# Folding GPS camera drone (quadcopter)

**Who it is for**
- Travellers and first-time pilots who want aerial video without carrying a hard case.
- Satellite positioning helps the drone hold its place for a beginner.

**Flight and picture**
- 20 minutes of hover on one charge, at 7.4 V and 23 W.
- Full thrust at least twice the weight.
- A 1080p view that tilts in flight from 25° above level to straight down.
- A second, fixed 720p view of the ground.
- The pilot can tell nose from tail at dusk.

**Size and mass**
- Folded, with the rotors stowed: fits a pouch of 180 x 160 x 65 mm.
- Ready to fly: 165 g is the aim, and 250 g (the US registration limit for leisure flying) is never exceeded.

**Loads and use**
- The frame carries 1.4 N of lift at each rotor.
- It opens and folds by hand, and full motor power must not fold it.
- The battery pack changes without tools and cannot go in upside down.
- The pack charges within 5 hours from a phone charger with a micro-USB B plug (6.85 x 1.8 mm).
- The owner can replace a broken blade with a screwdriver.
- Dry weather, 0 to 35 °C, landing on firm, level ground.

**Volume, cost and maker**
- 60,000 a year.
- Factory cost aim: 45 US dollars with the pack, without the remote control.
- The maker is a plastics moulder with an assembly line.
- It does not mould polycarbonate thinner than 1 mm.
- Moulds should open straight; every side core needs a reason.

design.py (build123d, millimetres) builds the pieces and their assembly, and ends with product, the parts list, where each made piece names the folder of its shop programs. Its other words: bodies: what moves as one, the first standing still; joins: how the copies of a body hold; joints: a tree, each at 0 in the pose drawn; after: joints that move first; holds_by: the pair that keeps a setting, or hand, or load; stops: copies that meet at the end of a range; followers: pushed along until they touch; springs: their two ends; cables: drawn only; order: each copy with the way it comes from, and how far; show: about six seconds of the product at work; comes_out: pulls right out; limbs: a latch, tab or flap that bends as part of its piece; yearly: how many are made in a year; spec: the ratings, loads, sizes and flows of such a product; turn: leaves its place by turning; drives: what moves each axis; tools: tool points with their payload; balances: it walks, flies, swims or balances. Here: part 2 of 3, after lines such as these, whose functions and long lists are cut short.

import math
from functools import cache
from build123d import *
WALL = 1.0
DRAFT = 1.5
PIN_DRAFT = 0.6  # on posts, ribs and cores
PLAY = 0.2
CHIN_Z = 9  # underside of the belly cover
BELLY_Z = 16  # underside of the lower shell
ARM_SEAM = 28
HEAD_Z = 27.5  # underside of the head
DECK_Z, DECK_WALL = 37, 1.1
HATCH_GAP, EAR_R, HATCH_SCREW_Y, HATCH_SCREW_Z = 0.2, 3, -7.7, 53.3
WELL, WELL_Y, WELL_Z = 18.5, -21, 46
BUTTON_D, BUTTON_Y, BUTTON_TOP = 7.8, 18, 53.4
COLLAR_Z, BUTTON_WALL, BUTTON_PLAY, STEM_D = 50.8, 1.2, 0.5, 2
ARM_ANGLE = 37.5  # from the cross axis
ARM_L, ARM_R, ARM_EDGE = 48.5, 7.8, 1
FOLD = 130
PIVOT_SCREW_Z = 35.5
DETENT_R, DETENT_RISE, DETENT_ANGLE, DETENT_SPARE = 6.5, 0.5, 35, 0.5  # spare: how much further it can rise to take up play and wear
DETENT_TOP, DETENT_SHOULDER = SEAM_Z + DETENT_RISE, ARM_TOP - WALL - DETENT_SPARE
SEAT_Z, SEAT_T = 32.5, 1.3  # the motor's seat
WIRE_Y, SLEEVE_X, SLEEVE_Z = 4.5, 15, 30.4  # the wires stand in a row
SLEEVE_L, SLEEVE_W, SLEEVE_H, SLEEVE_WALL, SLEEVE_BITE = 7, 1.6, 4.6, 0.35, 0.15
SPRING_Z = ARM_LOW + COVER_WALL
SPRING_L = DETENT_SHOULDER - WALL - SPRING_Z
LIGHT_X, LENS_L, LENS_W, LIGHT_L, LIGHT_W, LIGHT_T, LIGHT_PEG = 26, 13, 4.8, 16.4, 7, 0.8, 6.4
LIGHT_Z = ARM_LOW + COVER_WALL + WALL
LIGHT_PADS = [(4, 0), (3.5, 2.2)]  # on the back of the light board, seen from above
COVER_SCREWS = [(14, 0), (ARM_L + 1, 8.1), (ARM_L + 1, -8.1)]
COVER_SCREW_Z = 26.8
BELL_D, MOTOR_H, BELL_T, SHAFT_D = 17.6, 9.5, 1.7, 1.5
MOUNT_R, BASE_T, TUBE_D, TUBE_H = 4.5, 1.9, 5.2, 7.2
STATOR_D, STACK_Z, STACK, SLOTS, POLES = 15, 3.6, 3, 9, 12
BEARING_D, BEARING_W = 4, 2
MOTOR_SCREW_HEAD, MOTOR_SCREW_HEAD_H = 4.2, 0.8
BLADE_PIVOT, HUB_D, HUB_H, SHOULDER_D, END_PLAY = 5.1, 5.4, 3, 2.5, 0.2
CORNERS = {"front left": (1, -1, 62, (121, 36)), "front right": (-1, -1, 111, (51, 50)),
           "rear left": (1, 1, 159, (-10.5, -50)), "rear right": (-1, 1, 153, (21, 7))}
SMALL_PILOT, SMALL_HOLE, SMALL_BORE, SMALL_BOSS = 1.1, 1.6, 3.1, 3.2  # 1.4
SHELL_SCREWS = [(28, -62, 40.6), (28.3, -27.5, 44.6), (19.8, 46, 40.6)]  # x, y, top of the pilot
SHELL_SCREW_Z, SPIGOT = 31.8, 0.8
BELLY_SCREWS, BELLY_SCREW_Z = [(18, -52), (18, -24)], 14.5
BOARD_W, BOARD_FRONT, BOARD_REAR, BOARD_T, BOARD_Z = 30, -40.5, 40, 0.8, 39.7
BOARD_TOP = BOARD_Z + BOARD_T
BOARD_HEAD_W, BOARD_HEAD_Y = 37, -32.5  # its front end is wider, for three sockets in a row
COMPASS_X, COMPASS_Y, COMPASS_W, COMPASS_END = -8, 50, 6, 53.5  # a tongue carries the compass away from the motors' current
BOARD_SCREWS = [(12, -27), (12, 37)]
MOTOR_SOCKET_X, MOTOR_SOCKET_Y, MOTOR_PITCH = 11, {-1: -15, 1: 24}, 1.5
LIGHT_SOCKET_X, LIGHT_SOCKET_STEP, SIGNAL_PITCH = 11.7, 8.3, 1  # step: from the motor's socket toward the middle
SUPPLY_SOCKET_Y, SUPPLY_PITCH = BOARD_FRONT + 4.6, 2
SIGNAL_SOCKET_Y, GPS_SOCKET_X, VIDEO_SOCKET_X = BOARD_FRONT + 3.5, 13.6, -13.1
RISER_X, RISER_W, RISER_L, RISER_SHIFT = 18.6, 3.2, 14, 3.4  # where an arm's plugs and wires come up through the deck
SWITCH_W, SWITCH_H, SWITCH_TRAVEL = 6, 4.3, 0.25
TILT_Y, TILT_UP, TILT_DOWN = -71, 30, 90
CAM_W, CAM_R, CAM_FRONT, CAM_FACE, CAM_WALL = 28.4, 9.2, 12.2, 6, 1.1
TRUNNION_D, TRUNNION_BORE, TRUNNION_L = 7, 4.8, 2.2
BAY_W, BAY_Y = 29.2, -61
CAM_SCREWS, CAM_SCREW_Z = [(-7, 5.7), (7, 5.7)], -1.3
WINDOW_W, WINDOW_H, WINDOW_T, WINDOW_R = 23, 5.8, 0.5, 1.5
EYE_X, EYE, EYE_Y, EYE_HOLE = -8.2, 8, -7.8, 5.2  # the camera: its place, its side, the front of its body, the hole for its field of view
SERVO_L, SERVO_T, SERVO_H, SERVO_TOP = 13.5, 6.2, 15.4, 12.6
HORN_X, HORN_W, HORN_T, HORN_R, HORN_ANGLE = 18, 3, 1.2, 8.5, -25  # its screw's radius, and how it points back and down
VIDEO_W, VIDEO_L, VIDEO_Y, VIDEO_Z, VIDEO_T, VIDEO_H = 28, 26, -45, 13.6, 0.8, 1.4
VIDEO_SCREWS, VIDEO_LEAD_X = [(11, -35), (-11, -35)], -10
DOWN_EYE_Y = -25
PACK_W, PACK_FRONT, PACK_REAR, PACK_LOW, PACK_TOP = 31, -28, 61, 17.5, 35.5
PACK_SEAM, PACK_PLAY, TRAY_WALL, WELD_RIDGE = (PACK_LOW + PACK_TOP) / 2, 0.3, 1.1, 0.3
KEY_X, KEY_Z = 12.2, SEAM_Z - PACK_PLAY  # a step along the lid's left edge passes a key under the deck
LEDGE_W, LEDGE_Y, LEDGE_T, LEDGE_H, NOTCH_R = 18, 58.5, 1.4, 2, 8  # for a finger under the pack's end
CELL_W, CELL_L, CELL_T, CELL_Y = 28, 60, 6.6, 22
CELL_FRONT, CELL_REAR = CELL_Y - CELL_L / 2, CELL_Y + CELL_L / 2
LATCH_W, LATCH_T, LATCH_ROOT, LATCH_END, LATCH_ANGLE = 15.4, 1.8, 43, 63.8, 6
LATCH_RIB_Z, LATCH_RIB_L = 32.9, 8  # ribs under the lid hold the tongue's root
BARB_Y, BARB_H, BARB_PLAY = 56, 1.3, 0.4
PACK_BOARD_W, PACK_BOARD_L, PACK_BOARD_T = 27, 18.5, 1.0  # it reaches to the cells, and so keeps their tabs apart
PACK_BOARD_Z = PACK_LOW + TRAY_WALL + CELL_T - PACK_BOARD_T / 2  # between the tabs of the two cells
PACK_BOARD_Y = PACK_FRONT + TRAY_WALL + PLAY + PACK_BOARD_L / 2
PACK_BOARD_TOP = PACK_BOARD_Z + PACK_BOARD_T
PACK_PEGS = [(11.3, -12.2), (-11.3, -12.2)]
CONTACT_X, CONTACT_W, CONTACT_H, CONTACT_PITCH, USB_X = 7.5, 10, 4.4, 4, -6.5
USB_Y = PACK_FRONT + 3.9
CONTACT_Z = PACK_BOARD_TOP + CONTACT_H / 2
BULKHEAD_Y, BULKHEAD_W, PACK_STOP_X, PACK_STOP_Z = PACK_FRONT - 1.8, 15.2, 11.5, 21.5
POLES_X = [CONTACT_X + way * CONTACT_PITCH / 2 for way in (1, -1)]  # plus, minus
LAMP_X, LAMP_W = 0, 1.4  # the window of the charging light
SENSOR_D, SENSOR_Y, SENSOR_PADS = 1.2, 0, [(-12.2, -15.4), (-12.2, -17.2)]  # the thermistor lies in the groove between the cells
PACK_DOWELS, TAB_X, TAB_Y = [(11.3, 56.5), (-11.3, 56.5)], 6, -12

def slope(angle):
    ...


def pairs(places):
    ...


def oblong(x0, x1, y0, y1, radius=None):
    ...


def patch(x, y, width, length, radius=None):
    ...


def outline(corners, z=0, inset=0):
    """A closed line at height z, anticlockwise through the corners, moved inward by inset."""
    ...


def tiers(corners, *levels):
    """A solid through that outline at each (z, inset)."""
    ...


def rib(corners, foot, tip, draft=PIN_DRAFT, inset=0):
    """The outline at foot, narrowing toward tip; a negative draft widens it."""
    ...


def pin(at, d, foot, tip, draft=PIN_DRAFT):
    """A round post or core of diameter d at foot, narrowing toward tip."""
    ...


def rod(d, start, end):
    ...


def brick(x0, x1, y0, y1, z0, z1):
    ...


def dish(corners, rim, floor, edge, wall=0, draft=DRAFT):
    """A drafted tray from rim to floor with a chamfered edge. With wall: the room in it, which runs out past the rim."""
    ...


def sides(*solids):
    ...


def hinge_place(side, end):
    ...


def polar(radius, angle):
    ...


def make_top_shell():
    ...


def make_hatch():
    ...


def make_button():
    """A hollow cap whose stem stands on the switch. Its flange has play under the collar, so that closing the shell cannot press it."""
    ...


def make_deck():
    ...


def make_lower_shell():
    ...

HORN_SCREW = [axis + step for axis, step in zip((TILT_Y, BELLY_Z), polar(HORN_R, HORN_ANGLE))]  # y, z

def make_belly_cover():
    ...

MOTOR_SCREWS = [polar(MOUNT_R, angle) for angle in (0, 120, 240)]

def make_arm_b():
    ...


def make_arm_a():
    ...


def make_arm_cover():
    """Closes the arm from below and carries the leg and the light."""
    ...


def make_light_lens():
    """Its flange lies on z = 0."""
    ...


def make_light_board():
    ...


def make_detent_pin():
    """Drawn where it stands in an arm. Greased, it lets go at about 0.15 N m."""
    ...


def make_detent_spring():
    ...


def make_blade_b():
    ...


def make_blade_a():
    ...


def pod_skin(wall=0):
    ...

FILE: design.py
def pod_half(way):
    """Shell, trunnions and the cradles of servo and camera, above (1) or below (-1) the axis."""
    foot, end = SERVO_TOP - SERVO_H, CAM_W / 2 + TRUNNION_L
    with BuildPart() as inside:
        add([rib(oblong(x, x + CAM_WALL, -CAM_FRONT, SERVO_T / 2), way * SERVO_T / 2, way * CAM_R, -PIN_DRAFT) for x in (1, 9.5)])
        add(rib(oblong(foot - CAM_WALL - 0.1, foot - 0.1, -CAM_FRONT, -1), way * 1.5, way * CAM_R, -PIN_DRAFT))
        add(rib(oblong(EYE_X - CAM_WALL / 2, EYE_X + CAM_WALL / 2, -CAM_FRONT, -3.2), way * EYE / 2, way * CAM_R, -PIN_DRAFT))
        add(rib(oblong(EYE_X - 2, EYE_X + 2, EYE_Y + 3.6, EYE_Y + 3.6 + CAM_WALL), way * 2, way * CAM_R, -PIN_DRAFT))
        for x, y in CAM_SCREWS:
            d = SMALL_BOSS if way > 0 else SMALL_BORE + 2 * WALL - 0.1
            add(rib(oblong(x - d / 2, x + d / 2, y - d / 2, y + 6, d / 2), 0, way * CAM_R, -PIN_DRAFT))
        add(pod_skin(CAM_WALL * 0.7), mode=Mode.INTERSECT)
    with BuildPart() as half:
        add([pod_skin(), rod(TRUNNION_D, (-end, 0, 0), (end, 0, 0))])
        add(pod_skin(CAM_WALL), mode=Mode.SUBTRACT)
        add(inside.part)
        add(sides(rod(TRUNNION_BORE, (CAM_W / 2 - 2, 0, 0), (end + 1, 0, 0))), mode=Mode.SUBTRACT)
        with BuildSketch(Plane.XZ.offset(CAM_FRONT - WINDOW_T)):
            RectangleRounded(WINDOW_W + PLAY, WINDOW_H + PLAY, WINDOW_R)
        extrude(amount=1, mode=Mode.SUBTRACT)
        add(rod(EYE_HOLE, (EYE_X, -CAM_FRONT, 0), (EYE_X, -CAM_FRONT + 2, 0)), mode=Mode.SUBTRACT)
        split(bisect_by=Plane.XY, keep=Keep.TOP if way > 0 else Keep.BOTTOM)
    return half.part


def pod_bores():
    return [pin(at, SMALL_BORE, CAM_SCREW_Z, -CAM_R - 1, -PIN_DRAFT) for at in CAM_SCREWS]


@cache
def make_pod_top():
    with BuildPart() as top:
        add(pod_half(1))
        add([pin(at, SMALL_PILOT, 0, CAM_SCREW_Z + 5.7, 0) for at in CAM_SCREWS], mode=Mode.SUBTRACT)
    return top.part


@cache
def make_pod_bottom():
    with BuildPart() as bottom:
        add(pod_half(-1))
        add(rib(oblong(-2, 2, CAM_R - CAM_WALL - 1.2, CAM_R - CAM_WALL - 0.2), 0.8, -4.4, -PIN_DRAFT))  # a lip that locates the top
        add(brick(-2, 2, CAM_R - CAM_WALL - 0.3, CAM_R - CAM_WALL + 0.2, -2.5, 0))
        add([*pod_bores(), *[pin(at, SMALL_HOLE, 0, CAM_SCREW_Z, 0) for at in CAM_SCREWS]], mode=Mode.SUBTRACT)
    return bottom.part


@cache
def make_camera_window():
    with BuildPart() as window:
        with BuildSketch():
            RectangleRounded(WINDOW_W, WINDOW_H, WINDOW_R)
        extrude(amount=WINDOW_T)
    return window.part


# Battery

PACK = oblong(-PACK_W / 2, PACK_W / 2, PACK_FRONT, PACK_REAR, 2)
LATCH_STOP = PACK_TOP - LATCH_T - (PACK_REAR - LATCH_ROOT) * slope(LATCH_ANGLE)


def pack_ports():
    """Notches for the two sockets and the charging light, each cut partly in both halves."""
    return [brick(x - width / 2, x + width / 2, PACK_FRONT - 1, PACK_FRONT + 1.5, PACK_BOARD_TOP - 0.1, PACK_BOARD_TOP + height + 0.1)
            for x, width, height in ((CONTACT_X, CONTACT_W + PLAY, CONTACT_H), (USB_X, 8, 2.7), (LAMP_X, LAMP_W, 1.4))]


def latch_gap():
    return rib(oblong(-LATCH_W / 2 - WALL, LATCH_W / 2 + WALL, LATCH_ROOT, LATCH_END + 2), PACK_TOP + 2, PACK_SEAM - 1, -PIN_DRAFT)


def cell_stop(x0, x1, y, foot, tip):
    """A wall across the case that begins at y, before or behind the cells."""
    return rib(oblong(x0, x1, *sorted((y, y + math.copysign(WALL, y - CELL_Y)))), tip, foot, -PIN_DRAFT)


@cache
def make_battery_tray():
    """The ridge on its rim is drawn as moulded; it melts into the lid in the ultrasonic weld."""
    floor, side = PACK_LOW + WALL / 2, PACK_W / 2 - 0.7
    with BuildPart() as ridge:
        add(tiers(PACK, (PACK_SEAM, TRAY_WALL / 2 - WELD_RIDGE), (PACK_SEAM + WELD_RIDGE, TRAY_WALL / 2 - 0.03)))
        add(tiers(PACK, (PACK_SEAM, TRAY_WALL / 2 + WELD_RIDGE), (PACK_SEAM + WELD_RIDGE, TRAY_WALL / 2 + 0.03)), mode=Mode.SUBTRACT)
        add(latch_gap(), mode=Mode.SUBTRACT)
    with BuildPart() as tray:
        add(dish(PACK, PACK_SEAM, PACK_LOW, 0.8))
        add(dish(PACK, PACK_SEAM, PACK_LOW, 0.8, TRAY_WALL), mode=Mode.SUBTRACT)
        add(ridge.part)
        add(pack_ports(), mode=Mode.SUBTRACT)
        add([pin(at, 2.6, PACK_BOARD_Z, floor, -PIN_DRAFT) for at in PACK_PEGS])
        add([pin(at, 2.6, PACK_SEAM, floor, -PIN_DRAFT) for at in PACK_DOWELS])
        add([pin(at, 1.2, PACK_BOARD_Z, PACK_SEAM + 0.5, 0) for at in PACK_PEGS])
        add([pin(at, 1.2, PACK_SEAM, PACK_SEAM + 1.5, 0) for at in PACK_DOWELS])
        add(sides(rib(oblong(11, 11.1 + TRAY_WALL, PACK_FRONT + 0.6, PACK_FRONT + 3), PACK_BOARD_Z, floor, -PIN_DRAFT)))  # under the board's front edge
        add([cell_stop(-side, side, CELL_FRONT - 0.1, floor + 0.3, PACK_BOARD_Z - 1.2), cell_stop(-8, 8, CELL_REAR + 0.4, floor, PACK_LOW + 4)])
        add(rib(oblong(-LATCH_W / 2 - 0.8, LATCH_W / 2 + 0.8, PACK_REAR - TRAY_WALL, PACK_REAR), PACK_SEAM, LATCH_STOP, 0.5))  # stops the latch
        add(rib(oblong(-LEDGE_W / 2, LEDGE_W / 2, LEDGE_Y, LEDGE_Y + LEDGE_T, 0.5), floor, PACK_LOW - LEDGE_H, DRAFT))
    return tray.part


@cache
def lid_skin(wall=0):
    with BuildPart() as skin:
        add(dish(PACK, PACK_SEAM, PACK_TOP, 0.8, wall))
        add(brick(KEY_X - wall, PACK_W, PACK_FRONT - 1, PACK_REAR + 1, KEY_Z - wall, DECK_Z), mode=Mode.SUBTRACT)
    return skin.part


@cache
def make_battery_lid():
    """Its tongue is the latch: the barb catches in the deck, and the ridge behind the tail presses it free with 4.5 N."""
    side, root = PACK_W / 2, LATCH_ROOT - WALL / 2
    with BuildPart() as inside:
        add([cell_stop(-side, side, CELL_FRONT - 0.1, PACK_TOP, PACK_SEAM + 2), *sides(cell_stop(LATCH_W / 2 + 2, side, CELL_REAR + 0.4, PACK_TOP, PACK_SEAM + 3))])
        for y in (root, root - LATCH_RIB_L):
            add(brick(-side, side, y - 0.7, y + 0.7, LATCH_RIB_Z, PACK_TOP))
        for k in range(4):
            x = (LATCH_W - 1.2) * (k / 3 - 0.5)
            add(brick(x - 0.6, x + 0.6, root - LATCH_RIB_L, root, LATCH_RIB_Z, PACK_TOP))
        for places, z in ((PACK_PEGS, PACK_BOARD_TOP + 0.15), (PACK_DOWELS, PACK_SEAM + 0.15)):  # only the rim bears in the weld
            add([pin(at, 3.4, z, PACK_TOP, -PIN_DRAFT) for at in places])
            add([pin(at, 1.2 + PLAY, z, z + 2.8, 0) for at in places], mode=Mode.SUBTRACT)
        add(lid_skin(WALL / 2), mode=Mode.INTERSECT)
    with BuildPart() as lid:
        add(lid_skin())
        add([lid_skin(WALL), *pack_ports(), latch_gap()], mode=Mode.SUBTRACT)
        add(inside.part)
        with BuildSketch(Plane.YZ):
            Polygon((root, PACK_TOP - LATCH_T), (LATCH_END, PACK_TOP - LATCH_T), (LATCH_END, DECK_Z - 0.4), (LATCH_END - 0.4, DECK_Z),
                    (LATCH_END - 1.3, DECK_Z), (LATCH_END - 1.6, PACK_TOP), (root, PACK_TOP), align=None)
        extrude(amount=LATCH_W / 2, both=True)
        with BuildSketch(Plane.YZ):
            Polygon((BARB_Y - 4, PACK_TOP), (BARB_Y, PACK_TOP), (BARB_Y, PACK_TOP + BARB_H), (BARB_Y - 0.6, PACK_TOP + BARB_H), align=None)
        extrude(amount=LATCH_W / 2 - 2.5, both=True)
    return lid.part


@cache
def make_pack_board():
    with BuildPart() as board:
        with BuildSketch():
            with Locations((0, PACK_BOARD_Y)):
                RectangleRounded(PACK_BOARD_W, PACK_BOARD_L, 1)
            with Locations(*PACK_PEGS):
                Circle(0.7, mode=Mode.SUBTRACT)
        extrude(amount=PACK_BOARD_T)
    return board.part


def board_plan(inset=0):
    """The main board's corners, with its compass tongue."""
    head, side, rear, end = BOARD_HEAD_W / 2 - inset, BOARD_W / 2 - inset, BOARD_REAR - inset, COMPASS_END - inset
    left = [(head, BOARD_FRONT + inset), (head, BOARD_HEAD_Y - inset), (side, BOARD_HEAD_Y - inset), (side, rear)]
    near, far = COMPASS_X + COMPASS_W / 2 - inset, COMPASS_X - COMPASS_W / 2 + inset
    return [(x, y, 1) for x, y in (*left, (near, rear), (near, end), (far, end), (far, rear), *[(-x, y) for x, y in reversed(left)])]


@cache
def make_main_board():
    with BuildPart() as board:
        with BuildSketch():
            add(Face(outline(board_plan())))
            with Locations(*pairs(BOARD_SCREWS)):
                Circle(SMALL_HOLE / 2, mode=Mode.SUBTRACT)
        extrude(amount=BOARD_T)
    return board.part


# Bought parts

def make_screw(d, length, head_d, head_h, point=0.0):
    """A pan head with a cross recess; a tapping screw has a point."""
    tip = 0.15 if point else d / 2 - 0.2
    with BuildPart() as screw:
        with BuildSketch(Plane.XZ):
            Polygon((0, -length), (tip, -length), (d / 2, -length + (point or 0.2)), (d / 2, 0), (head_d / 2, 0), (head_d / 2, head_h * 0.55),
                    (head_d * 0.34, head_h), (0, head_h), align=None)
        revolve(axis=Axis.Z)
        with BuildSketch(Plane.XY.offset(head_h)):
            Rectangle(head_d * 0.55, head_d * 0.13)
            Rectangle(head_d * 0.13, head_d * 0.55)
        extrude(amount=-head_h * 0.6, mode=Mode.SUBTRACT)
    return screw.part


def make_tapping_screw(d, length):
    return make_screw(d, length, round(1.9 * d, 1), round(0.83 * d, 2), 0.8 * d)


def make_blade_screw():
    """The shoulder seats on the bell at z = 0 and leaves the blade free; a patch on the thread keeps the screw from shaking loose."""
    top = HUB_H + END_PLAY
    with BuildPart() as screw:
        with BuildSketch(Plane.XZ):
            Polygon((0, -1.6), (0.6, -1.6), (0.8, -1.4), (0.8, 0), (SHOULDER_D / 2, 0), (SHOULDER_D / 2, top), (2.2, top), (2.2, top + 0.7),
                    (1.9, top + 1), (0, top + 1), align=None)
        revolve(axis=Axis.Z)
        with BuildSketch(Plane.XY.offset(top + 1)):
            Rectangle(1.9, 0.45)
            Rectangle(0.45, 1.9)
        extrude(amount=-0.9, mode=Mode.SUBTRACT)
    return screw.part


def make_motor_screw():
    """M1.6 x 3 with a wide, flat head."""
    return make_screw(1.6, 3, MOTOR_SCREW_HEAD, MOTOR_SCREW_HEAD_H)


def make_wire_sleeve():
    """Slit along its top, so that it opens and is laid round an arm's five wires."""
    with BuildPart() as sleeve:
        with BuildSketch(Plane.YZ):
            SlotOverall(SLEEVE_H, SLEEVE_W, rotation=90)
            SlotOverall(SLEEVE_H - 2 * SLEEVE_WALL, SLEEVE_W - 2 * SLEEVE_WALL, rotation=90, mode=Mode.SUBTRACT)
            with Locations((0, SLEEVE_H / 2)):
                Rectangle(0.1, 4 * SLEEVE_WALL, mode=Mode.SUBTRACT)
        extrude(amount=SLEEVE_L / 2, both=True)
    return sleeve.part


def make_motor_base():
    """Three tapped lugs, the bearing tube and a tab for the leads."""
    with BuildPart() as base:
        with BuildSketch():
            Circle(MOUNT_R - 0.5)
            with Locations(*MOTOR_SCREWS):
                Circle(1.7)
            with Locations((-MOUNT_R, 0)):
                Rectangle(3.6, 3.4)
            with Locations(*MOTOR_SCREWS):
                Circle(0.8, mode=Mode.SUBTRACT)
        extrude(amount=BASE_T)
        add(pin((0, 0), TUBE_D, 0, TUBE_H, 0))
        add([pin((0, 0), BEARING_D, 0, 0.6 + BEARING_W, 0), pin((0, 0), BEARING_D, TUBE_H - BEARING_W, TUBE_H, 0),
             pin((0, 0), BEARING_D - 0.8, 0, TUBE_H, 0)], mode=Mode.SUBTRACT)
    return base.part


def make_motor_bearing():
    """Ball bearing 681XZZ, 1.5 x 4 x 2."""
    with BuildPart() as bearing:
        with BuildSketch():
            Circle(BEARING_D / 2)
            Circle(SHAFT_D / 2 + 0.01, mode=Mode.SUBTRACT)
        extrude(amount=BEARING_W)
    return bearing.part


def make_motor_stator():
    with BuildPart() as stator:
        with BuildSketch(Plane.XY.offset(STACK_Z)):
            Circle(STATOR_D / 2)
            Circle(STATOR_D / 2 - 0.7, mode=Mode.SUBTRACT)
            with PolarLocations(STATOR_D / 2, SLOTS, 180 / SLOTS):
                Rectangle(3, 1, mode=Mode.SUBTRACT)
            with PolarLocations(STATOR_D / 3, SLOTS):
                Rectangle(4, 1)
            Circle(TUBE_D / 2 + 0.8)
            Circle(TUBE_D / 2, mode=Mode.SUBTRACT)
        extrude(amount=STACK)
    return stator.part


def make_motor_winding():
    """Nine coils and the ring of their links."""
    inner, outer = TUBE_D / 2 + 0.9, STATOR_D / 2 - 1
    with BuildPart() as coil:
        for x, width in ((inner, 2.2), (outer, 3.4)):
            with BuildSketch(Plane.YZ.offset(x)):
                with Locations((0, STACK_Z + STACK / 2)):
                    RectangleRounded(width, STACK + 1.8, 0.8)
        loft()
        add(brick(0, STATOR_D, -0.5, 0.5, STACK_Z, STACK_Z + STACK), mode=Mode.SUBTRACT)
    with BuildPart() as winding:
        with PolarLocations(0, SLOTS):
            add(coil.part)
        with BuildSketch(Plane.XY.offset(STACK_Z - 0.7)):
            Circle(inner + 0.6)
            Circle(inner - 0.3, mode=Mode.SUBTRACT)
        extrude(amount=0.5)
    return winding.part


def make_motor_bell():
    """With its magnets, shaft and clip; the blade screws go into the two wide spokes."""
    r, skirt = BELL_D / 2, STACK_Z - 0.8
    with BuildPart() as bell:
        add(pin((0, 0), BELL_D, skirt, MOTOR_H, 0))
        fillet(bell.edges().sort_by(Axis.Z)[-1], 0.8)
        add(pin((0, 0), BELL_D - 1, skirt, MOTOR_H - BELL_T, 0), mode=Mode.SUBTRACT)
        with BuildSketch(Plane.XY.offset(STACK_Z - 0.2)):  # magnets
            with PolarLocations(r - 0.75, POLES):
                Rectangle(0.7, 3)
        extrude(amount=STACK + 0.4)
        with BuildSketch(Plane.XY.offset(MOTOR_H)) as windows:
            Circle(r - 1.3)
            Rectangle(BELL_D, 3.6, mode=Mode.SUBTRACT)
            Rectangle(3.2, BELL_D, mode=Mode.SUBTRACT)
            Circle(3, mode=Mode.SUBTRACT)
            with Locations((BLADE_PIVOT, 0), (-BLADE_PIVOT, 0)):
                Circle(2.2, mode=Mode.SUBTRACT)
            fillet([v for v in windows.vertices() if math.hypot(v.X, v.Y) > r - 1.4], 0.5)
        extrude(amount=-BELL_T, mode=Mode.SUBTRACT)
        add([pin((x, 0), 1.6, MOTOR_H - BELL_T, MOTOR_H, 0) for x in (BLADE_PIVOT, -BLADE_PIVOT)], mode=Mode.SUBTRACT)
        add(pin((0, 0), SHAFT_D + 0.9, MOTOR_H - 0.3, MOTOR_H, 0), mode=Mode.SUBTRACT)
        add([pin((0, 0), SHAFT_D, 0, MOTOR_H, 0), pin((0, 0), 2.6, 0.25, 0.55, 0), pin((0, 0), 2.4, TUBE_H + 0.05, MOTOR_H - BELL_T, 0)])
    return bell.part


def make_servo_case():
    """Its output turns about x."""
    with BuildPart() as case:
        with BuildSketch(Plane.YZ.offset(SERVO_TOP)):
            with Locations((SERVO_T / 2 - SERVO_L / 2, 0)):
                RectangleRounded(SERVO_L, SERVO_T, 0.5)
        extrude(amount=-SERVO_H)
        add([rod(3.05, (SERVO_TOP - 3, 0, 0), (SERVO_TOP, 0, 0)), rod(4.05, (SERVO_TOP - 3, 0, 0), (SERVO_TOP - 1, 0, 0))], mode=Mode.SUBTRACT)
    return case.part


def make_servo_output():
    """The last gear's shaft with its horn."""
    with BuildPart() as output:
        add([rod(3, (SERVO_TOP - 2.9, 0, 0), (HORN_X, 0, 0)), rod(4, (SERVO_TOP - 2.95, 0, 0), (SERVO_TOP - 1.05, 0, 0)),
             rod(TRUNNION_BORE - 0.4, (SERVO_TOP + 0.6, 0, 0), (HORN_X + HORN_T, 0, 0))])
        with BuildSketch(Plane.YZ.offset(HORN_X)):
            with Locations(polar(HORN_R / 2, HORN_ANGLE)):
                SlotCenterToCenter(HORN_R, HORN_W, rotation=HORN_ANGLE)
            with Locations(polar(HORN_R, HORN_ANGLE)):
                Circle(SMALL_HOLE / 2, mode=Mode.SUBTRACT)
        extrude(amount=HORN_T)
    return output.part


def make_camera_module(body, barrel):
    """The front of its square body lies on z = 0, and it looks along +z."""
    with BuildPart() as camera:
        add(brick(-EYE / 2, EYE / 2, -EYE / 2, EYE / 2, -body, 0))
        if barrel:
            add(pin((0, 0), 6, 0, barrel, 0))
        add(pin((0, 0), 4.2, barrel, barrel + 0.8, 0))
        add(pin((0, 0), 2.6, barrel + 0.8, barrel + 0.5, 45), mode=Mode.SUBTRACT)
    return camera.part


def make_video_board():
    """With its shield can and four lead sockets."""
    with BuildPart() as board:
        with BuildSketch():
            with Locations((0, VIDEO_Y)):
                RectangleRounded(VIDEO_W, VIDEO_L, 1)
            with Locations(*VIDEO_SCREWS):
                Circle(SMALL_HOLE / 2, mode=Mode.SUBTRACT)
        extrude(amount=VIDEO_T)
        with BuildSketch(Plane.XY.offset(VIDEO_T)):
            with Locations((3, VIDEO_Y - 1)):
                RectangleRounded(16, 14, 0.6)
            with Locations((VIDEO_LEAD_X, VIDEO_Y), (-11, VIDEO_Y - 10.5), (-4, VIDEO_Y - 10.5), (0, VIDEO_Y + 10.5)):
                Rectangle(5.5, 3.5)
            with Locations((6, VIDEO_Y - 10.5)):
                Circle(1)
        extrude(amount=VIDEO_H)
    return board.part


def make_aerial():
    with BuildPart() as aerial:
        with BuildSketch():
            RectangleRounded(26, 8, 1)
        extrude(amount=0.3)
    return aerial.part


def make_receiver():
    """Shield can and board of the satellite receiver."""
    with BuildPart() as receiver:
        add([rib(patch(0, 0, 16, 16, 0.5), 0, 1.1, 0), rib(patch(0, 0, WELL - 0.3, WELL - 0.3, 1), 1.1, 1.9, 0)])
    return receiver.part


def make_receiver_patch():
    with BuildPart() as ceramic:
        add([rib(patch(0, 0, 15, 15, 1.5), 1.9, 5.9, 0), pin((0, 1.2), 2, 5.9, 6.3, 30)])
    return ceramic.part


def make_cell():
    """With its two tabs."""
    with BuildPart() as cell:
        with BuildSketch(Plane.XZ):
            RectangleRounded(CELL_W, CELL_T, 2)
        extrude(amount=CELL_L / 2, both=True)
        with BuildSketch(Plane.XY.offset((CELL_T - PACK_BOARD_T) / 2)):
            with Locations(*pairs([(TAB_X, TAB_Y - CELL_Y + 1.5)])):
                Rectangle(4, 6)
        extrude(amount=-0.15)
    return cell.part


def make_thermistor():
    """A bead on two insulated leads, along y."""
    with BuildPart() as bead:
        add(rod(SENSOR_D, (0, -2, 0), (0, 2, 0)))
        fillet(bead.edges().filter_by(GeomType.CIRCLE), 0.4)
    return bead.part


def make_socket(width, height, back, mouth, slot, slot_high):
    """A board socket that opens toward +x."""
    with BuildPart() as socket:
        add(brick(-back, mouth, -width / 2, width / 2, 0, height))
        add(brick(1.2 - back, mouth, -slot / 2, slot / 2, (height - slot_high) / 2, (height + slot_high) / 2), mode=Mode.SUBTRACT)
    return socket.part


def make_plug(width, height, back, mouth, slot, slot_high):
    """Its keyed plug, drawn pushed home."""
    with BuildPart() as plug:
        add(brick(1.2 - back, mouth + 0.2, -slot / 2 - 0.02, slot / 2 + 0.02, (height - slot_high) / 2, (height + slot_high) / 2))
        add(brick(mouth + 0.2, mouth + 1.3, -slot / 2 - 0.6, slot / 2 + 0.6, 0.15, height - 0.15))
    return plug.part


MOTOR_SOCKET = (8.3, 2, 2.8, 3.3, 5.4, 1.4)  # Pico-Lock 1.5, three ways
SUPPLY_SOCKET = (16, 2, 3.4, 4.2, 13.4, 1.4)  # Pico-Lock 2.0, six ways
LIGHT_SOCKET = (4, 2.9, 1.7, 2.6, 2.6, 2)  # JST SH, two ways
VIDEO_SOCKET = (6, 2.9, 1.7, 2.6, 4.6, 2)  # JST SH, four ways
GPS_SOCKET = (7, 2.9, 1.7, 2.6, 5.6, 2)  # JST SH, five ways: the receiver's plug is too wide for the video board's 5 V socket
USB_SOCKET = (7.5, 2.5, 1.7, 3.4, 6.9, 1.85)  # micro-USB B


def make_pack_socket():
    """Two sprung slots with funnelled mouths, which open toward -y, on z = 0."""
    with BuildPart() as socket:
        add(brick(-CONTACT_W / 2, CONTACT_W / 2, 0, 7, 0, CONTACT_H))
        with BuildSketch(Plane.XZ):
            with Locations(*pairs([(CONTACT_PITCH / 2, CONTACT_H / 2)])):
                Rectangle(0.6, 2.8)
        extrude(amount=-5.5, mode=Mode.SUBTRACT)
        chamfer([edge for face in socket.faces().filter_by(Plane.XZ).group_by(Axis.Y)[0] for mouth in face.inner_wires() for edge in mouth.edges()], 0.6)
    return socket.part


def make_battery_plug():
    """Its groove straddles the bulkhead."""
    w, h = CONTACT_W / 2, CONTACT_H / 2
    with BuildPart() as plug:
        add([brick(-w, w, -1, 1, -h, h + WALL), brick(-w - 1.2, w + 1.2, 0.62, 1.5, -h - WALL, h + WALL),
             brick(-w - 1.2, w + 1.2, -2.4, -0.62, -h - WALL, h + WALL)])
        add(sides(brick(CONTACT_PITCH / 2 - 0.25, CONTACT_PITCH / 2 + 0.25, -3, 2, -1.2, 1.2)), mode=Mode.SUBTRACT)
    return plug.part


def make_battery_blade():
    with BuildPart() as blade:
        with BuildSketch(Plane.YZ):
            Polygon((-6.4, -1.2), (6, -1.2), (6.6, -0.6), (6.6, 0.6), (6, 1.2), (-6.4, 1.2), align=None)
        extrude(amount=0.25, both=True)
    return blade.part


def make_switch_body():
    with BuildPart() as body:
        add(rib(patch(0, 0, SWITCH_W, SWITCH_W, 0.3), 0, SWITCH_H - 0.8, 0))
        with BuildSketch():
            with GridLocations(SWITCH_W + 1.4, 4.5, 2, 2):
                Rectangle(1.6, 0.7)
        extrude(amount=0.3)
        add(pin((0, 0), 3.6, SWITCH_H - 1.6 - SWITCH_TRAVEL, SWITCH_H, 0), mode=Mode.SUBTRACT)
    return body.part


def make_switch_plunger():
    with BuildPart() as plunger:
        add(pin((0, 0), 3.5, SWITCH_H - 1.6, SWITCH_H, 0))
        chamfer(plunger.edges().sort_by(Axis.Z)[-1], 0.15)
    return plunger.part


# Places

ARM_AT = {name: hinge_place(side, end) for name, (side, end, *_) in CORNERS.items()}
HAND = {name: side * end for name, (side, end, *_) in CORNERS.items()}  # 1 is hand B
MOTOR_AT = {name: ARM_AT[name] * Pos(ARM_L, 0, SEAT_Z) for name in CORNERS}
BELL_AT = {name: Pos(MOTOR_AT[name].position) * Rot(Z=corner[2]) for name, corner in CORNERS.items()}
BLADE_AT = {(name, k): BELL_AT[name] * Rot(Z=180 * k) * Pos(BLADE_PIVOT, 0, MOTOR_H) * Rot(Z=corner[3][k])
            for name, corner in CORNERS.items() for k in (0, 1)}
SOCKET_AT = {name: Pos(side * MOTOR_SOCKET_X, MOTOR_SOCKET_Y[end], BOARD_TOP) * Rot(Z=90 - 90 * side) for name, (side, end, *_) in CORNERS.items()}
LIGHT_SOCKET_AT = {name: Pos(side * LIGHT_SOCKET_X, MOTOR_SOCKET_Y[end] - end * LIGHT_SOCKET_STEP, BOARD_TOP) * Rot(Z=90 - 90 * side)
                   for name, (side, end, *_) in CORNERS.items()}

SUPPLY_SOCKET_AT = Pos(0, SUPPLY_SOCKET_Y, BOARD_TOP) * Rot(Z=-90)
GPS_SOCKET_AT, VIDEO_SOCKET_AT = (Pos(x, SIGNAL_SOCKET_Y, BOARD_TOP) * Rot(Z=-90) for x in (GPS_SOCKET_X, VIDEO_SOCKET_X))
USB_AT = Pos(USB_X, USB_Y, PACK_BOARD_TOP) * Rot(Z=-90)
POD_AT = Pos(0, TILT_Y, BELLY_Z)
AERIAL_AT = Pos(0, TILT_Y - 3, HEAD_Z + WALL)
CELL_Z = [PACK_LOW + TRAY_WALL + (k + 0.5) * CELL_T for k in (0, 1)]
SENSOR_X, SENSOR_Z = 2 - CELL_W / 2 - math.sqrt((2 + SENSOR_D / 2) ** 2 - 2 ** 2), sum(CELL_Z) / 2  # it touches the round edges of both cells
FLIPPED = Rot(X=180)

if __name__ == "__main__":
    arms, motors, bells = ARM_AT.values(), MOTOR_AT.values(), BELL_AT.values()
    small, small_long, pivot_screw, shell_screw = (make_tapping_screw(*size) for size in ((1.4, 4), (1.4, 5), (1.7, 6), (1.7, 8)))
    motor_screw, blade_screw, cell = make_motor_screw(), make_blade_screw(), make_cell()
    base, bearing, stator, winding, bell = make_motor_base(), make_motor_bearing(), make_motor_stator(), make_motor_winding(), make_motor_bell()
    motor_socket, motor_plug, contact = make_socket(*MOTOR_SOCKET), make_plug(*MOTOR_SOCKET), make_battery_blade()
    light_socket, light_plug = make_socket(*LIGHT_SOCKET), make_plug(*LIGHT_SOCKET)
    lights = [at * Pos(LIGHT_X, 0, LIGHT_Z + LIGHT_T) * FLIPPED for at in arms]
    assembly = Compound(children=[
        Pos() * make_lower_shell(),  # Lower shell-1
        Pos() * make_deck(),  # Deck-1
        Pos() * make_top_shell(),  # Top shell-1
        Pos() * make_hatch(),  # Hatch-1
        Pos(0, HATCH_SCREW_Y, HATCH_SCREW_Z) * small_long,  # Hatch screw-1
        Pos(0, BUTTON_Y) * make_button(),  # Button-1
        *[Pos(x, y, SHELL_SCREW_Z) * FLIPPED * shell_screw for x, y, _ in pairs(SHELL_SCREWS)],  # Shell screw
        *[at * make_arm_a() for name, at in ARM_AT.items() if HAND[name] < 0],  # Arm A
        *[at * make_arm_b() for name, at in ARM_AT.items() if HAND[name] > 0],  # Arm B
        *[at * make_arm_cover() for at in arms],  # Arm cover
        *[at * Pos(*screw, COVER_SCREW_Z) * FLIPPED * small_long for at in arms for screw in COVER_SCREWS],  # Cover screw
        *[at * Pos(LIGHT_X, 0, LIGHT_Z - WALL) * make_light_lens() for at in arms],  # Light lens
        *[at * make_light_board() for at in lights[:2]],  # Front light board
        *[at * make_light_board() for at in lights[2:]],  # Rear light board
        *[at * Pos(SLEEVE_X, HAND[name] * WIRE_Y, SLEEVE_Z) * make_wire_sleeve() for name, at in ARM_AT.items()],  # Wire sleeve
        *[at * Pos(DETENT_R, 0, SPRING_Z) * make_detent_spring() for at in arms],  # Detent spring
        *[at * make_detent_pin() for at in arms],  # Detent pin
        *[at * Pos(Z=PIVOT_SCREW_Z) * pivot_screw for at in arms],  # Pivot screw
        *[at * base for at in motors],  # Motor base
        *[at * Pos(Z=z) * bearing for at in motors for z in (0.6, TUBE_H - BEARING_W)],  # Motor bearing
        *[at * stator for at in motors],  # Motor stator
        *[at * winding for at in motors],  # Motor winding
        *[at * bell for at in bells],  # Motor bell
        *[at * Pos(*screw, -SEAT_T) * FLIPPED * motor_screw for at in motors for screw in MOTOR_SCREWS],  # Motor screw
        *[at * make_blade_a() for (name, _), at in BLADE_AT.items() if HAND[name] < 0],  # Blade A
        *[at * make_blade_b() for (name, _), at in BLADE_AT.items() if HAND[name] > 0],  # Blade B
        *[at * blade_screw for at in BLADE_AT.values()],  # Blade screw
        Pos(Z=BOARD_Z) * make_main_board(),  # Main board-1
        *[Pos(*at, BOARD_TOP) * small for at in pairs(BOARD_SCREWS)],  # Board screw
        *[at * motor_socket for at in SOCKET_AT.values()],  # Motor socket
        *[at * motor_plug for at in SOCKET_AT.values()],  # Motor plug
        *[at * light_socket for at in LIGHT_SOCKET_AT.values()],  # Light socket
        *[at * light_plug for at in LIGHT_SOCKET_AT.values()],  # Light plug
        SUPPLY_SOCKET_AT * make_socket(*SUPPLY_SOCKET),  # Supply socket-1
        SUPPLY_SOCKET_AT * make_plug(*SUPPLY_SOCKET),  # Supply plug-1
        GPS_SOCKET_AT * make_socket(*GPS_SOCKET),  # Receiver socket-1
        GPS_SOCKET_AT * make_plug(*GPS_SOCKET),  # Receiver plug-1
        VIDEO_SOCKET_AT * make_socket(*VIDEO_SOCKET),  # Video socket-1
        VIDEO_SOCKET_AT * make_plug(*VIDEO_SOCKET),  # Video plug-1
        Pos(0, BUTTON_Y, BOARD_TOP) * make_switch_body(),  # Switch body-1
        Pos(0, BUTTON_Y, BOARD_TOP) * make_switch_plunger(),  # Switch plunger-1
        Pos(0, WELL_Y, WELL_Z) * make_receiver(),  # GPS receiver-1
        Pos(0, WELL_Y, WELL_Z) * make_receiver_patch(),  # GPS patch-1
        Pos() * make_belly_cover(),  # Belly cover-1
        *[Pos(*at, BELLY_SCREW_Z) * FLIPPED * small_long for at in pairs(BELLY_SCREWS)],  # Belly screw
        Pos(Z=VIDEO_Z) * make_video_board(),  # Video board-1
        *[Pos(*at, VIDEO_Z + VIDEO_T) * small for at in VIDEO_SCREWS],  # Video screw
        Pos(0, DOWN_EYE_Y, CHIN_Z + WALL) * FLIPPED * make_camera_module(3.5, 0),  # Belly camera-1
        AERIAL_AT * make_aerial(),  # Video aerial-1
        POD_AT * make_pod_top(),  # Pod top-1
        POD_AT * make_pod_bottom(),  # Pod bottom-1
        *[POD_AT * Pos(*at, CAM_SCREW_Z) * FLIPPED * small_long for at in CAM_SCREWS],  # Pod screw
        POD_AT * Pos(Y=WINDOW_T - CAM_FRONT) * Rot(X=90) * make_camera_window(),  # Camera window-1
        POD_AT * Pos(EYE_X, EYE_Y) * Rot(X=90) * make_camera_module(3.5, 2.5),  # Nose camera-1
        POD_AT * make_servo_case(),  # Servo case-1
        POD_AT * make_servo_output(),  # Servo output-1
        Pos(HORN_X + HORN_T, *HORN_SCREW) * Rot(Y=90) * small,  # Horn screw-1
        Pos(CONTACT_X, BULKHEAD_Y, CONTACT_Z) * make_battery_plug(),  # Battery plug-1
        *[Pos(x, BULKHEAD_Y, CONTACT_Z) * contact for x in POLES_X],  # Battery contact
        Pos() * make_battery_tray(),  # Battery tray-1
        Pos() * make_battery_lid(),  # Battery lid-1
        *[Pos(0, CELL_Y, z) * Rot(Y=180 * k) * cell for k, z in enumerate(CELL_Z)],  # Cell
        Pos(SENSOR_X, SENSOR_Y, SENSOR_Z) * make_thermistor(),  # Thermistor-1
        Pos(Z=PACK_BOARD_Z) * make_pack_board(),  # Pack board-1
        Pos(CONTACT_X, PACK_FRONT, PACK_BOARD_TOP) * make_pack_socket(),  # Pack socket-1
        USB_AT * make_socket(*USB_SOCKET),  # Charging socket-1
    ])


# The product

UP, DOWN, FORWARD, BACK, LEFT, RIGHT = [0, 0, 1], [0, 0, -1], [0, -1, 0], [0, 1, 0], [1, 0, 0], [-1, 0, 0]
BLACK, BLUE_GREY, SMOKE = "#1d1d20 plastic", "#2b2e38 plastic", "#857a6a translucent plastic"
MOTOR = "brushless outrunner motor 1503, 2000 KV, 7.4 V, 3 A, shaft 1.5, with leads"
SERVO = "hobby servo 2 g, 5 V, coreless motor, 200:1, 0.02 N m, with horn"
SWITCH = "tactile switch 6 x 6 x 4.3, surface mount, 1.6 N"
RECEIVER = "GPS receiver module 18 x 18 with ceramic patch, 3.3 V, with lead"
GREASE = "silicone grease with PTFE, 20 mg a hinge"
BAY_PLUG = "battery blade plug, 2 poles, pitch 4, 15 A, with leads"
LEAD_Y, LEAD_Z, LOOP_Y = SIGNAL_SOCKET_Y - 3.9, BOARD_TOP + 1.45, -60  # where the leads leave their plugs, and the receiver's loop turns
BLADE_SWING = (-136, 135)  # from radial to where a blade meets the other's hub


def spot(place, *point):
    return [round(v, 3) for v in (place * Pos(*point)).position]


def heading(place, *way):
    return [round(v, 3) for v in ((place * Pos(*way)).position - place.position).normalized()]


def copies(piece, count, group=0):
    return [f"{piece}-{group * count + k + 1}" for k in range(count)]


NUMBER = {name: k for k, name in enumerate(CORNERS)}
ARM = {name: f"Arm {'B' if HAND[name] > 0 else 'A'}-{k // 2 + 1}" for name, k in NUMBER.items()}
BLADES = {name: copies(f"Blade {'B' if HAND[name] > 0 else 'A'}", 2, k // 2) for name, k in NUMBER.items()}
LIGHT = {name: f"{'Front' if k < 2 else 'Rear'} light board-{k % 2 + 1}" for name, k in NUMBER.items()}


def part(piece, name):
    return f"{piece}-{NUMBER[name] + 1}"


def each(piece, count=1):
    return copies(piece, 4 * count)


def stator_parts(name):
    return [*(part(piece, name) for piece in ("Motor base", "Motor stator", "Motor winding")), *copies("Motor bearing", 2, NUMBER[name])]


def moulded(folder, finish, material="ABS"):
    return {"folder": folder, "material": material, "finish": finish}


def bought(name, material, finish, grams, **more):
    return {"bought": name, "material": material, "finish": finish, "grams": grams, **more}


def tapped(places, start, end):
    return [{"male": False, "d": 1.6, "pitch": 0.35, "from": [*at, start], "to": [*at, end]} for at in places]


def corner_bodies(name):
    k = NUMBER[name]
    return {f"{name} arm": [ARM[name], LIGHT[name], *(part(piece, name) for piece in ("Arm cover", "Light lens", "Detent spring", "Wire sleeve")),
                            *stator_parts(name), *copies("Cover screw", 3, k), *copies("Motor screw", 3, k)],
            f"{name} pin": [part("Detent pin", name)],
            f"{name} bell": [part("Motor bell", name), *copies("Blade screw", 2, k)],
            **{f"{name} blade {j + 1}": [blade] for j, blade in enumerate(BLADES[name])}}


def rotor_pose(name, swings, turn=None):
    """Joint values that set the two blades so far from radial, and the blade screws at that angle."""
    pose = {f"{name} blade {j + 1}": swing - CORNERS[name][3][j] for j, swing in enumerate(swings)}
    return pose if turn is None else {**pose, f"{name} rotor": turn - CORNERS[name][2]}


def stowed(name):
    """Both blades laid back along their arm."""
    side, end, *_ = CORNERS[name]
    inward = 180 + end * (90 - side * (90 - ARM_ANGLE))
    turn = CORNERS[name][2] + (inward + 90 - CORNERS[name][2] + 90) % 180 - 90
    swing = (inward - turn + 180) % 360 - 180
    return rotor_pose(name, (swing * 0.9, -swing * 0.9), turn)


def corner_joints(name):
    """The arm clicks home at either end of its fold, where the detent presses it on its stop with 0.05 N m. Spin opens the blades."""
    hinge, swings = ARM_AT[name], CORNERS[name][3]
    return [{"name": f"{name} fold", "type": "hinge", "on": "frame", "moves": f"{name} arm", "at": spot(hinge, 0, 0, ARM_SEAM),
             "axis": [0, 0, -HAND[name]], "range": [0, FOLD], "after": stowed(name), "holds_by": [part("Detent pin", name), "Deck-1"], "grease": GREASE},
            {"name": f"{name} detent", "type": "slide", "on": f"{name} arm", "moves": f"{name} pin", "at": spot(hinge, DETENT_R, 0, DETENT_SHOULDER),
             "axis": UP, "range": [-DETENT_RISE - 0.05, 0], "grease": GREASE},
            {"name": f"{name} rotor", "type": "hinge", "on": f"{name} arm", "moves": f"{name} bell", "at": spot(MOTOR_AT[name], 0, 0, STACK_Z), "axis": UP},
            *[{"name": f"{name} blade {j + 1}", "type": "hinge", "on": f"{name} bell", "moves": f"{name} blade {j + 1}",
               "at": spot(BLADE_AT[name, j], 0, 0, HUB_H / 2), "axis": UP, "range": [HAND[name] * a - swings[j] for a in BLADE_SWING][::HAND[name]],
               "after": {f"{name} blade {2 - j}": -swings[1 - j]}, "holds_by": "load"} for j in (0, 1)]]


def way_at(socket, sizes, pitch, ways, number):
    """Where the wire of that way leaves its plug."""
    return spot(socket, sizes[3] + 1.3, (number - (ways + 1) / 2) * pitch, sizes[1] / 2)


def arm_wires(name):
    """The motor's three leads and the light's two. All four motors, and all four lights, are wired alike into their plugs."""
    side, end, *_ = CORNERS[name]
    hand, hinge, arm = HAND[name], ARM_AT[name], f"{name} arm"

    def along(body, x, across, height, *way):
        return [body, spot(hinge, x, hand * across, height), heading(hinge, way[0], hand * way[1], way[2])]

    wires = [(0.8, colour, way_at(SOCKET_AT[name], MOTOR_SOCKET, MOTOR_PITCH, 3, 2 + k),
              [along(arm, ARM_L - MOUNT_R - 1.8, hand * k, SEAT_Z + 0.5, -1, 0, -0.4), along(arm, 35.5, hand * k + 0.1, 31.3, -1, 0.1, -0.1)])
             for k, colour in ((-1, "blue"), (0, "yellow"), (1, "black"))]
    wires += [(0.5, colour, way_at(LIGHT_SOCKET_AT[name], LIGHT_SOCKET, SIGNAL_PITCH, 2, k + 1),  # way 1 is plus
               [along(arm, LIGHT_X + x, hand * across, LIGHT_Z + LIGHT_T + 0.3, -1, 0.9 - k / 2, 0.4)])
              for k, (colour, (x, across)) in enumerate(zip(("red", "white"), LIGHT_PADS))]
    cables = []
    for (d, colour, plug, start), lift in zip(sorted(wires, key=lambda wire: -end * wire[2][1]), (1.5, 0.65, -0.2, -0.95, -1.55)):  # in a row round the hub
        y, z = plug[1], SLEEVE_Z + lift
        cables.append({"d": d, "finish": f"{colour} rubber", "through": [
            *start, along(arm, SLEEVE_X + 4, WIRE_Y, z, -1, 0, 0), along(arm, 1, WIRE_Y, z, -1, 0, 0),
            along("frame", -13.5, -3.5, z, -1, 0, 0), along("frame", -22, 5.5, z, -1, 0, 0), along("frame", -30, -1, z, -1, -1, 0),  # slack for folding
            ["frame", [side * RISER_X, MOTOR_SOCKET_Y[end] + end * 7, z], [0, -end, 0]], ["frame", [side * RISER_X, y + end * 4, z], [0, -end, 0]],
            ["frame", [side * RISER_X, y, DECK_Z - 1], UP], ["frame", [side * RISER_X, y, BOARD_TOP - 2], UP], ["frame", plug, [-side, 0, 0]]]})
    return cables


def supply_wire(number):
    """From a blade's tail in a loop to the plug on the main board: ways 1 to 3 are minus, 4 to 6 plus."""
    plus, place = number > 3, (number - 1) % 3 - 1
    x, plug = POLES_X[not plus] + place * 1.3, way_at(SUPPLY_SOCKET_AT, SUPPLY_SOCKET, SUPPLY_PITCH, 6, number)
    return {"d": 1.2, "finish": f"{'red' if plus else 'black'} rubber", "through": [
        ["frame", [POLES_X[not plus] + place * 0.6, BULKHEAD_Y - 6, CONTACT_Z], FORWARD], ["frame", [x, VIDEO_Y - 2, CONTACT_Z], FORWARD],
        ["frame", [(x + plug[0]) / 2, VIDEO_Y - 9, (CONTACT_Z + plug[2]) / 2], [-0.2, 0, 1]], ["frame", [plug[0], VIDEO_Y - 2, plug[2]], BACK], ["frame", plug, BACK]]}


def row(middle, *colours):
    """The cores of a lead side by side."""
    return [(middle + (k - (len(colours) - 1) / 2) * SIGNAL_PITCH, colour) for k, colour in enumerate(colours)]


def pod_lead(colour, start, way, lift):
    """From the pod through its hollow trunnion and the right cheek to the video board."""
    cheek = -BAY_W / 2 - 4.2
    return {"d": 0.5, "finish": f"{colour} rubber", "through": [
        ["camera", [*start, BELLY_Z + lift], way], ["camera", [-CAM_W / 2 + 1, TILT_Y, BELLY_Z + lift], [-1, 0, 0]],
        ["frame", [cheek, TILT_Y + 3.8, BELLY_Z + lift - 2], [0, 1, -0.5]], ["frame", [cheek + 1, BAY_Y - 1, 13 + lift], [0.3, 1, 0]],
        ["frame", [-13.7, VIDEO_Y - 10.5 - lift, VIDEO_Z + VIDEO_T + 0.7], [1, 0.3, 0]]]}


def arm_group(name):
    """Built upside down. The motor's plug goes ahead of it through the window in the cup; the light comes with its own lead and plug."""
    k = NUMBER[name]
    return [{"group": f"{name} cover", "steps": [
                {"put": [part("Arm cover", name)]}, {"put": [part("Light lens", name)], "from": UP, "travel": 8},
                {"put": [LIGHT[name]], "from": UP, "travel": 6}]},
            {"group": f"{name} arm", "steps": [
                {"put": [ARM[name]]}, {"put": [*stator_parts(name), part("Motor bell", name)], "from": UP, "travel": 12},
                {"put": copies("Motor screw", 3, k), "from": DOWN, "travel": 10}, {"put": [part("Wire sleeve", name)], "from": DOWN, "travel": 8},
                {"put": [part("Detent pin", name)], "from": DOWN, "travel": 12}, {"put": [part("Detent spring", name)], "from": DOWN, "travel": 10},
                {"put": [f"@{name} cover"], "from": DOWN, "travel": 12},
                {"put": copies("Cover screw", 3, k), "from": DOWN, "travel": 35}]}]


BATTERY = ["Battery tray-1", "Battery lid-1", "Cell-1", "Cell-2", "Thermistor-1", "Pack board-1", "Pack socket-1", "Charging socket-1"]
SOCKETS = [*each("Motor socket"), *each("Light socket"), "Supply socket-1", "Receiver socket-1", "Video socket-1"]
OPEN_BLADES = {joint: value for name in CORNERS for joint, value in rotor_pose(name, (0, 0)).items()}
SPIN = {f"{name} rotor": 1080 * HAND[name] for name in CORNERS}

product = {
    "name": "Folding GPS camera quadcopter",
    "yearly": 60000,
    "balances": True,  # it flies
    "pieces": {
        "Lower shell": moulded("lower_shell", BLUE_GREY),
        "Deck": moulded("deck", BLUE_GREY),
        "Top shell": moulded("top_shell", BLACK),
        "Hatch": moulded("hatch", BLACK),
        "Button": moulded("button", BLACK),
        "Belly cover": moulded("belly_cover", BLACK),
        "Arm A": moulded("arm_a", BLUE_GREY),
        "Arm B": moulded("arm_b", BLUE_GREY),
        "Arm cover": moulded("arm_cover", BLUE_GREY),
        "Light lens": moulded("light_lens", "white plastic", "PC"),
        "Detent pin": moulded("detent_pin", "white plastic", "acetal (POM)"),
        # Smoky blades are mostly PC, which this shop does not mould under 1 mm; a translucent nylon fills the thin aerofoil
        "Blade A": moulded("blade_a", SMOKE, "PA6"),
        "Blade B": moulded("blade_b", SMOKE, "PA6"),
        "Pod top": moulded("pod_top", BLACK),
        "Pod bottom": moulded("pod_bottom", BLACK),
        "Battery tray": moulded("battery_tray", BLACK, "ABS V0"),
        "Battery lid": moulded("battery_lid", BLACK, "ABS V0"),
        "Camera window": {"folder": "camera_window", "material": "PC", "finish": "clear"},
        "Detent spring": {"folder": "detent_spring", "material": "spring steel", "finish": "steel"},
        "Main board": {"folder": "main_board", "material": "FR4", "finish": "black plastic"},
        "Pack board": {"folder": "pack_board", "material": "FR4", "finish": "green plastic"},
        "Front light board": {"folder": "front_light_board", "material": "FR4", "finish": "white plastic"},
        "Rear light board": {"folder": "rear_light_board", "material": "FR4", "finish": "white plastic"},
        "Shell screw": {"bought": "TAPPING 1.7x8", "finish": "blackened steel"},
        "Pivot screw": {"bought": "TAPPING 1.7x6", "finish": "blackened steel"},
        "Hatch screw": {"bought": "TAPPING 1.4x5", "finish": "blackened steel"},
        "Belly screw": {"bought": "TAPPING 1.4x5"},
        "Cover screw": {"bought": "TAPPING 1.4x5"},
        "Board screw": {"bought": "TAPPING 1.4x4"},
        "Pod screw": {"bought": "TAPPING 1.4x5"},
        "Video screw": {"bought": "TAPPING 1.4x4"},
        "Horn screw": {"bought": "TAPPING 1.4x4"},
        # No liquid thread lock, which cracks ABS. Tightened to 0.04 N m, the wide head presses the seat with 11 MPa
        "Motor screw": bought("wafer head screw M1.6 x 3, head 4.2, with dry nylon locking patch, cross recess", "steel", "zinc steel", 0.11,
                              threads=[{"male": True, "d": 1.6, "pitch": 0.35, "from": [0, 0, 0], "to": [0, 0, -3]}]),
        "Blade screw": bought("shoulder screw for folding propellers, M1.6 with locking patch, shoulder 2.5 x 3.2, cross recess", "steel",
                              "blackened steel", 0.25, threads=[{"male": True, "d": 1.6, "pitch": 0.35, "from": [0, 0, 0], "to": [0, 0, -1.6]}]),
        "Wire sleeve": bought("slit silicone cable sleeve, bore 2.5, wall 0.35, 7 long", "silicone", "black rubber", 0.03),
        "Motor base": bought(MOTOR, "aluminium", "black anodised", 0.5, threads=tapped(MOTOR_SCREWS, 0, BASE_T)),
        "Motor bearing": bought(MOTOR, "bearing steel", "steel", 0.13),
        "Motor stator": bought(MOTOR, "silicon steel", "dark grey paint", 1.5),
        "Motor winding": bought(MOTOR, "copper", "copper", 1.5),
        "Motor bell": bought(MOTOR, "aluminium, steel and magnets", "aluminium", 2.9,
                             threads=tapped(pairs([(BLADE_PIVOT, 0)]), MOTOR_H, MOTOR_H - BELL_T)),
        "Servo case": bought(SERVO, "PA6", "blue plastic", 1.8),
        "Servo output": bought(SERVO, "acetal (POM)", "white plastic", 0.15),
        "Nose camera": bought("camera module 8 x 8, 1080p, 120 degree lens, 3.3 V, with lead", "plastic and glass", "black plastic", 0.6),
        "Belly camera": bought("camera module 8 x 8, 720p, 3.3 V, with lead", "plastic and glass", "black plastic", 0.4),
        "Video board": bought("Wi-Fi video module for two cameras and a servo, 5 V 1.5 W", "FR4", "green paint", 2.8),
        "Video aerial": bought("adhesive film aerial 26 x 8 for Wi-Fi, with coaxial lead", "polyimide", "black plastic", 0.2),
        "GPS receiver": bought(RECEIVER, "FR4", "green paint", 1.1),
        "GPS patch": bought(RECEIVER, "ceramic", "#c9a183 plastic", 3.3),
        "Motor socket": bought("Pico-Lock 1.5 board socket, 3 ways, 3 A", "PA6", "white plastic", 0.1),
        "Motor plug": bought("Pico-Lock 1.5 keyed plug, 3 ways, 3 A", "PA6", "white plastic", 0.07),
        "Light socket": bought("JST SH board socket, 2 ways, 1 A", "PA6", "white plastic", 0.05),
        "Light plug": bought("JST SH keyed plug, 2 ways, 1 A", "PA6", "white plastic", 0.03),
        "Supply socket": bought("Pico-Lock 2.0 board socket, 6 ways, three to a pole, 15 A", "PA6", "black plastic", 0.28),
        "Supply plug": bought("Pico-Lock 2.0 keyed plug, 6 ways, three to a pole, 15 A", "PA6", "black plastic", 0.22),
        "Receiver socket": bought("JST SH board socket, 5 ways, 1 A", "PA6", "white plastic", 0.09),
        "Receiver plug": bought("JST SH keyed plug, 5 ways, 1 A", "PA6", "white plastic", 0.06),
        "Video socket": bought("JST SH board socket, 4 ways, 1 A", "PA6", "white plastic", 0.08),
        "Video plug": bought("JST SH keyed plug, 4 ways, 1 A", "PA6", "white plastic", 0.05),
        "Switch body": bought(SWITCH, "PA6", "black plastic", 0.25),
        "Switch plunger": bought(SWITCH, "acetal (POM)", "grey plastic", 0.03),
        "Battery plug": bought(BAY_PLUG, "PA6", "black plastic", 0.3),
        "Battery contact": bought(BAY_PLUG, "brass", "gold", 0.13),
        "Pack socket": bought("battery blade socket for boards, 2 poles, pitch 4, 15 A", "PA6", "black plastic", 0.5),
        "Charging socket": bought("micro-USB B board socket, 5 V 1.8 A", "stainless steel", "steel", 0.2),
        "Thermistor": bought("NTC thermistor 100k, B 4100, epoxy bead on insulated leads", "epoxy", "black plastic", 0.02),
        "Cell": bought("lithium polymer pouch cell 662860, 3.7 V, 1100 mAh, 15 C, with tabs", "foil pouch, lithium polymer", "silver foil", 22),
    },
    "bodies": {
        "frame": ["Lower shell-1"],
        **{body: members for name in CORNERS for body, members in corner_bodies(name).items()},
        "camera": ["Pod top-1", "Pod bottom-1", "Pod screw-1", "Pod screw-2", "Camera window-1", "Nose camera-1", "Servo case-1"],
        "button": ["Button-1"],
        "plunger": ["Switch plunger-1"],
        "battery": BATTERY,
    },
    "joins": [
        *[[socket, "Main board-1", "solder"] for socket in (*SOCKETS, "Switch body-1")],
        # The plugs hold by latches and ribs of their own, which are not drawn
        *[[socket.replace("socket", "plug"), socket, "press"] for socket in SOCKETS],
        *[[part("Wire sleeve", name), ARM[name], "press"] for name in CORNERS],
        *[[copy, "Pack board-1", "solder"] for copy in ("Pack socket-1", "Charging socket-1", "Cell-1", "Cell-2")],
        ["Battery lid-1", "Battery tray-1", "weld"],  # by ultrasound
        # From here on the glue is double-sided tape, whose thickness is left out
        ["Cell-1", "Battery tray-1", "glue"], ["Cell-2", "Cell-1", "glue"], ["Thermistor-1", "Cell-1", "glue"],
        ["GPS receiver-1", "Top shell-1", "glue"], ["Video aerial-1", "Lower shell-1", "glue"], ["Belly camera-1", "Belly cover-1", "glue"],
        ["Camera window-1", "Pod top-1", "glue"], ["Camera window-1", "Pod bottom-1", "glue"],
    ],
    "joints": [
        *[joint for name in CORNERS for joint in corner_joints(name)],
        {"name": "tilt", "type": "hinge", "on": "frame", "moves": "camera", "at": [0, TILT_Y, BELLY_Z], "axis": LEFT, "range": [-TILT_UP, TILT_DOWN]},
        # The button lies on the switch by its weight, and the switch's own spring lifts it again
        {"name": "power", "type": "slide", "on": "frame", "moves": "button", "at": [0, BUTTON_Y, COLLAR_Z], "axis": DOWN,
         "range": [-BUTTON_PLAY, SWITCH_TRAVEL], "holds_by": "hand"},
        {"name": "switch", "type": "slide", "on": "frame", "moves": "plunger", "at": [0, BUTTON_Y, BOARD_TOP + SWITCH_H], "axis": DOWN,
         "range": [0, SWITCH_TRAVEL], "holds_by": ["Switch plunger-1", "Switch body-1"]},
        {"name": "pack", "type": "slide", "on": "frame", "moves": "battery", "at": [0, CELL_Y, PACK_SEAM], "axis": BACK,
         "range": [0, PACK_REAR - PACK_FRONT + 2], "comes_out": True, "after": {"latch": LATCH_ANGLE}, "holds_by": ["Battery lid-1", "Deck-1"]},
    ],
    "limbs": [{"name": "latch", "of": "Battery lid-1", "at": [0, LATCH_ROOT, PACK_TOP - LATCH_T / 2], "axis": [-1, 0, 0], "range": [0, LATCH_ANGLE],
               "box": [[-LATCH_W / 2 - 0.3, LATCH_ROOT, PACK_TOP - LATCH_T - 0.3], [LATCH_W / 2 + 0.3, LATCH_END + 1, DECK_Z + 1]]}],
    "stops": [
        *[{"joint": f"{name} fold", "at": 0, "between": [ARM[name], "Lower shell-1"]} for name in CORNERS],
        *[{"joint": f"{name} fold", "at": FOLD, "between": [part("Arm cover", name), "Lower shell-1"]} for name in CORNERS],
        {"joint": "power", "at": -BUTTON_PLAY, "between": ["Button-1", "Top shell-1"]},
        {"joint": "switch", "at": SWITCH_TRAVEL, "between": ["Switch plunger-1", "Switch body-1"]},
        {"joint": "pack", "at": 0, "between": ["Battery tray-1", "Lower shell-1"]},
    ],
    "followers": [*[{"joint": f"{name} detent", "between": [part("Detent pin", name), "Deck-1"], "toward": 1} for name in CORNERS],
                  {"joint": "switch", "between": ["Switch plunger-1", "Button-1"], "toward": -1}],
    "springs": [{"copy": part("Detent spring", name), "from": [f"{name} arm", spot(at, DETENT_R, 0, SPRING_Z)],
                 "to": [f"{name} pin", spot(at, DETENT_R, 0, SPRING_Z + SPRING_L)]} for name, at in ARM_AT.items()],
    # 2000 rpm a volt give 4.8 mN m an ampere: rated at 1.9 A, peak at 3 A. A rotor hovers at 7000 rpm on 4.3 mN m, and lifts 1.4 N at most.
    "drives": [
        *[{"joint": f"{name} rotor", "by": [part("Motor stator", name), part("Motor bell", name)], "rated": 0.008, "peak": 0.013, "speed": 63000, "brake": False}
          for name in CORNERS],
        {"joint": "tilt", "by": ["Servo case-1", "Servo output-1"], "rated": 0.007, "peak": 0.02, "speed": 30, "brake": False},
    ],
    "tools": [{"on": "Nose camera-1", "at": [EYE_X, TILT_Y - CAM_FRONT + 1, BELLY_Z], "payload_kg": 0}],
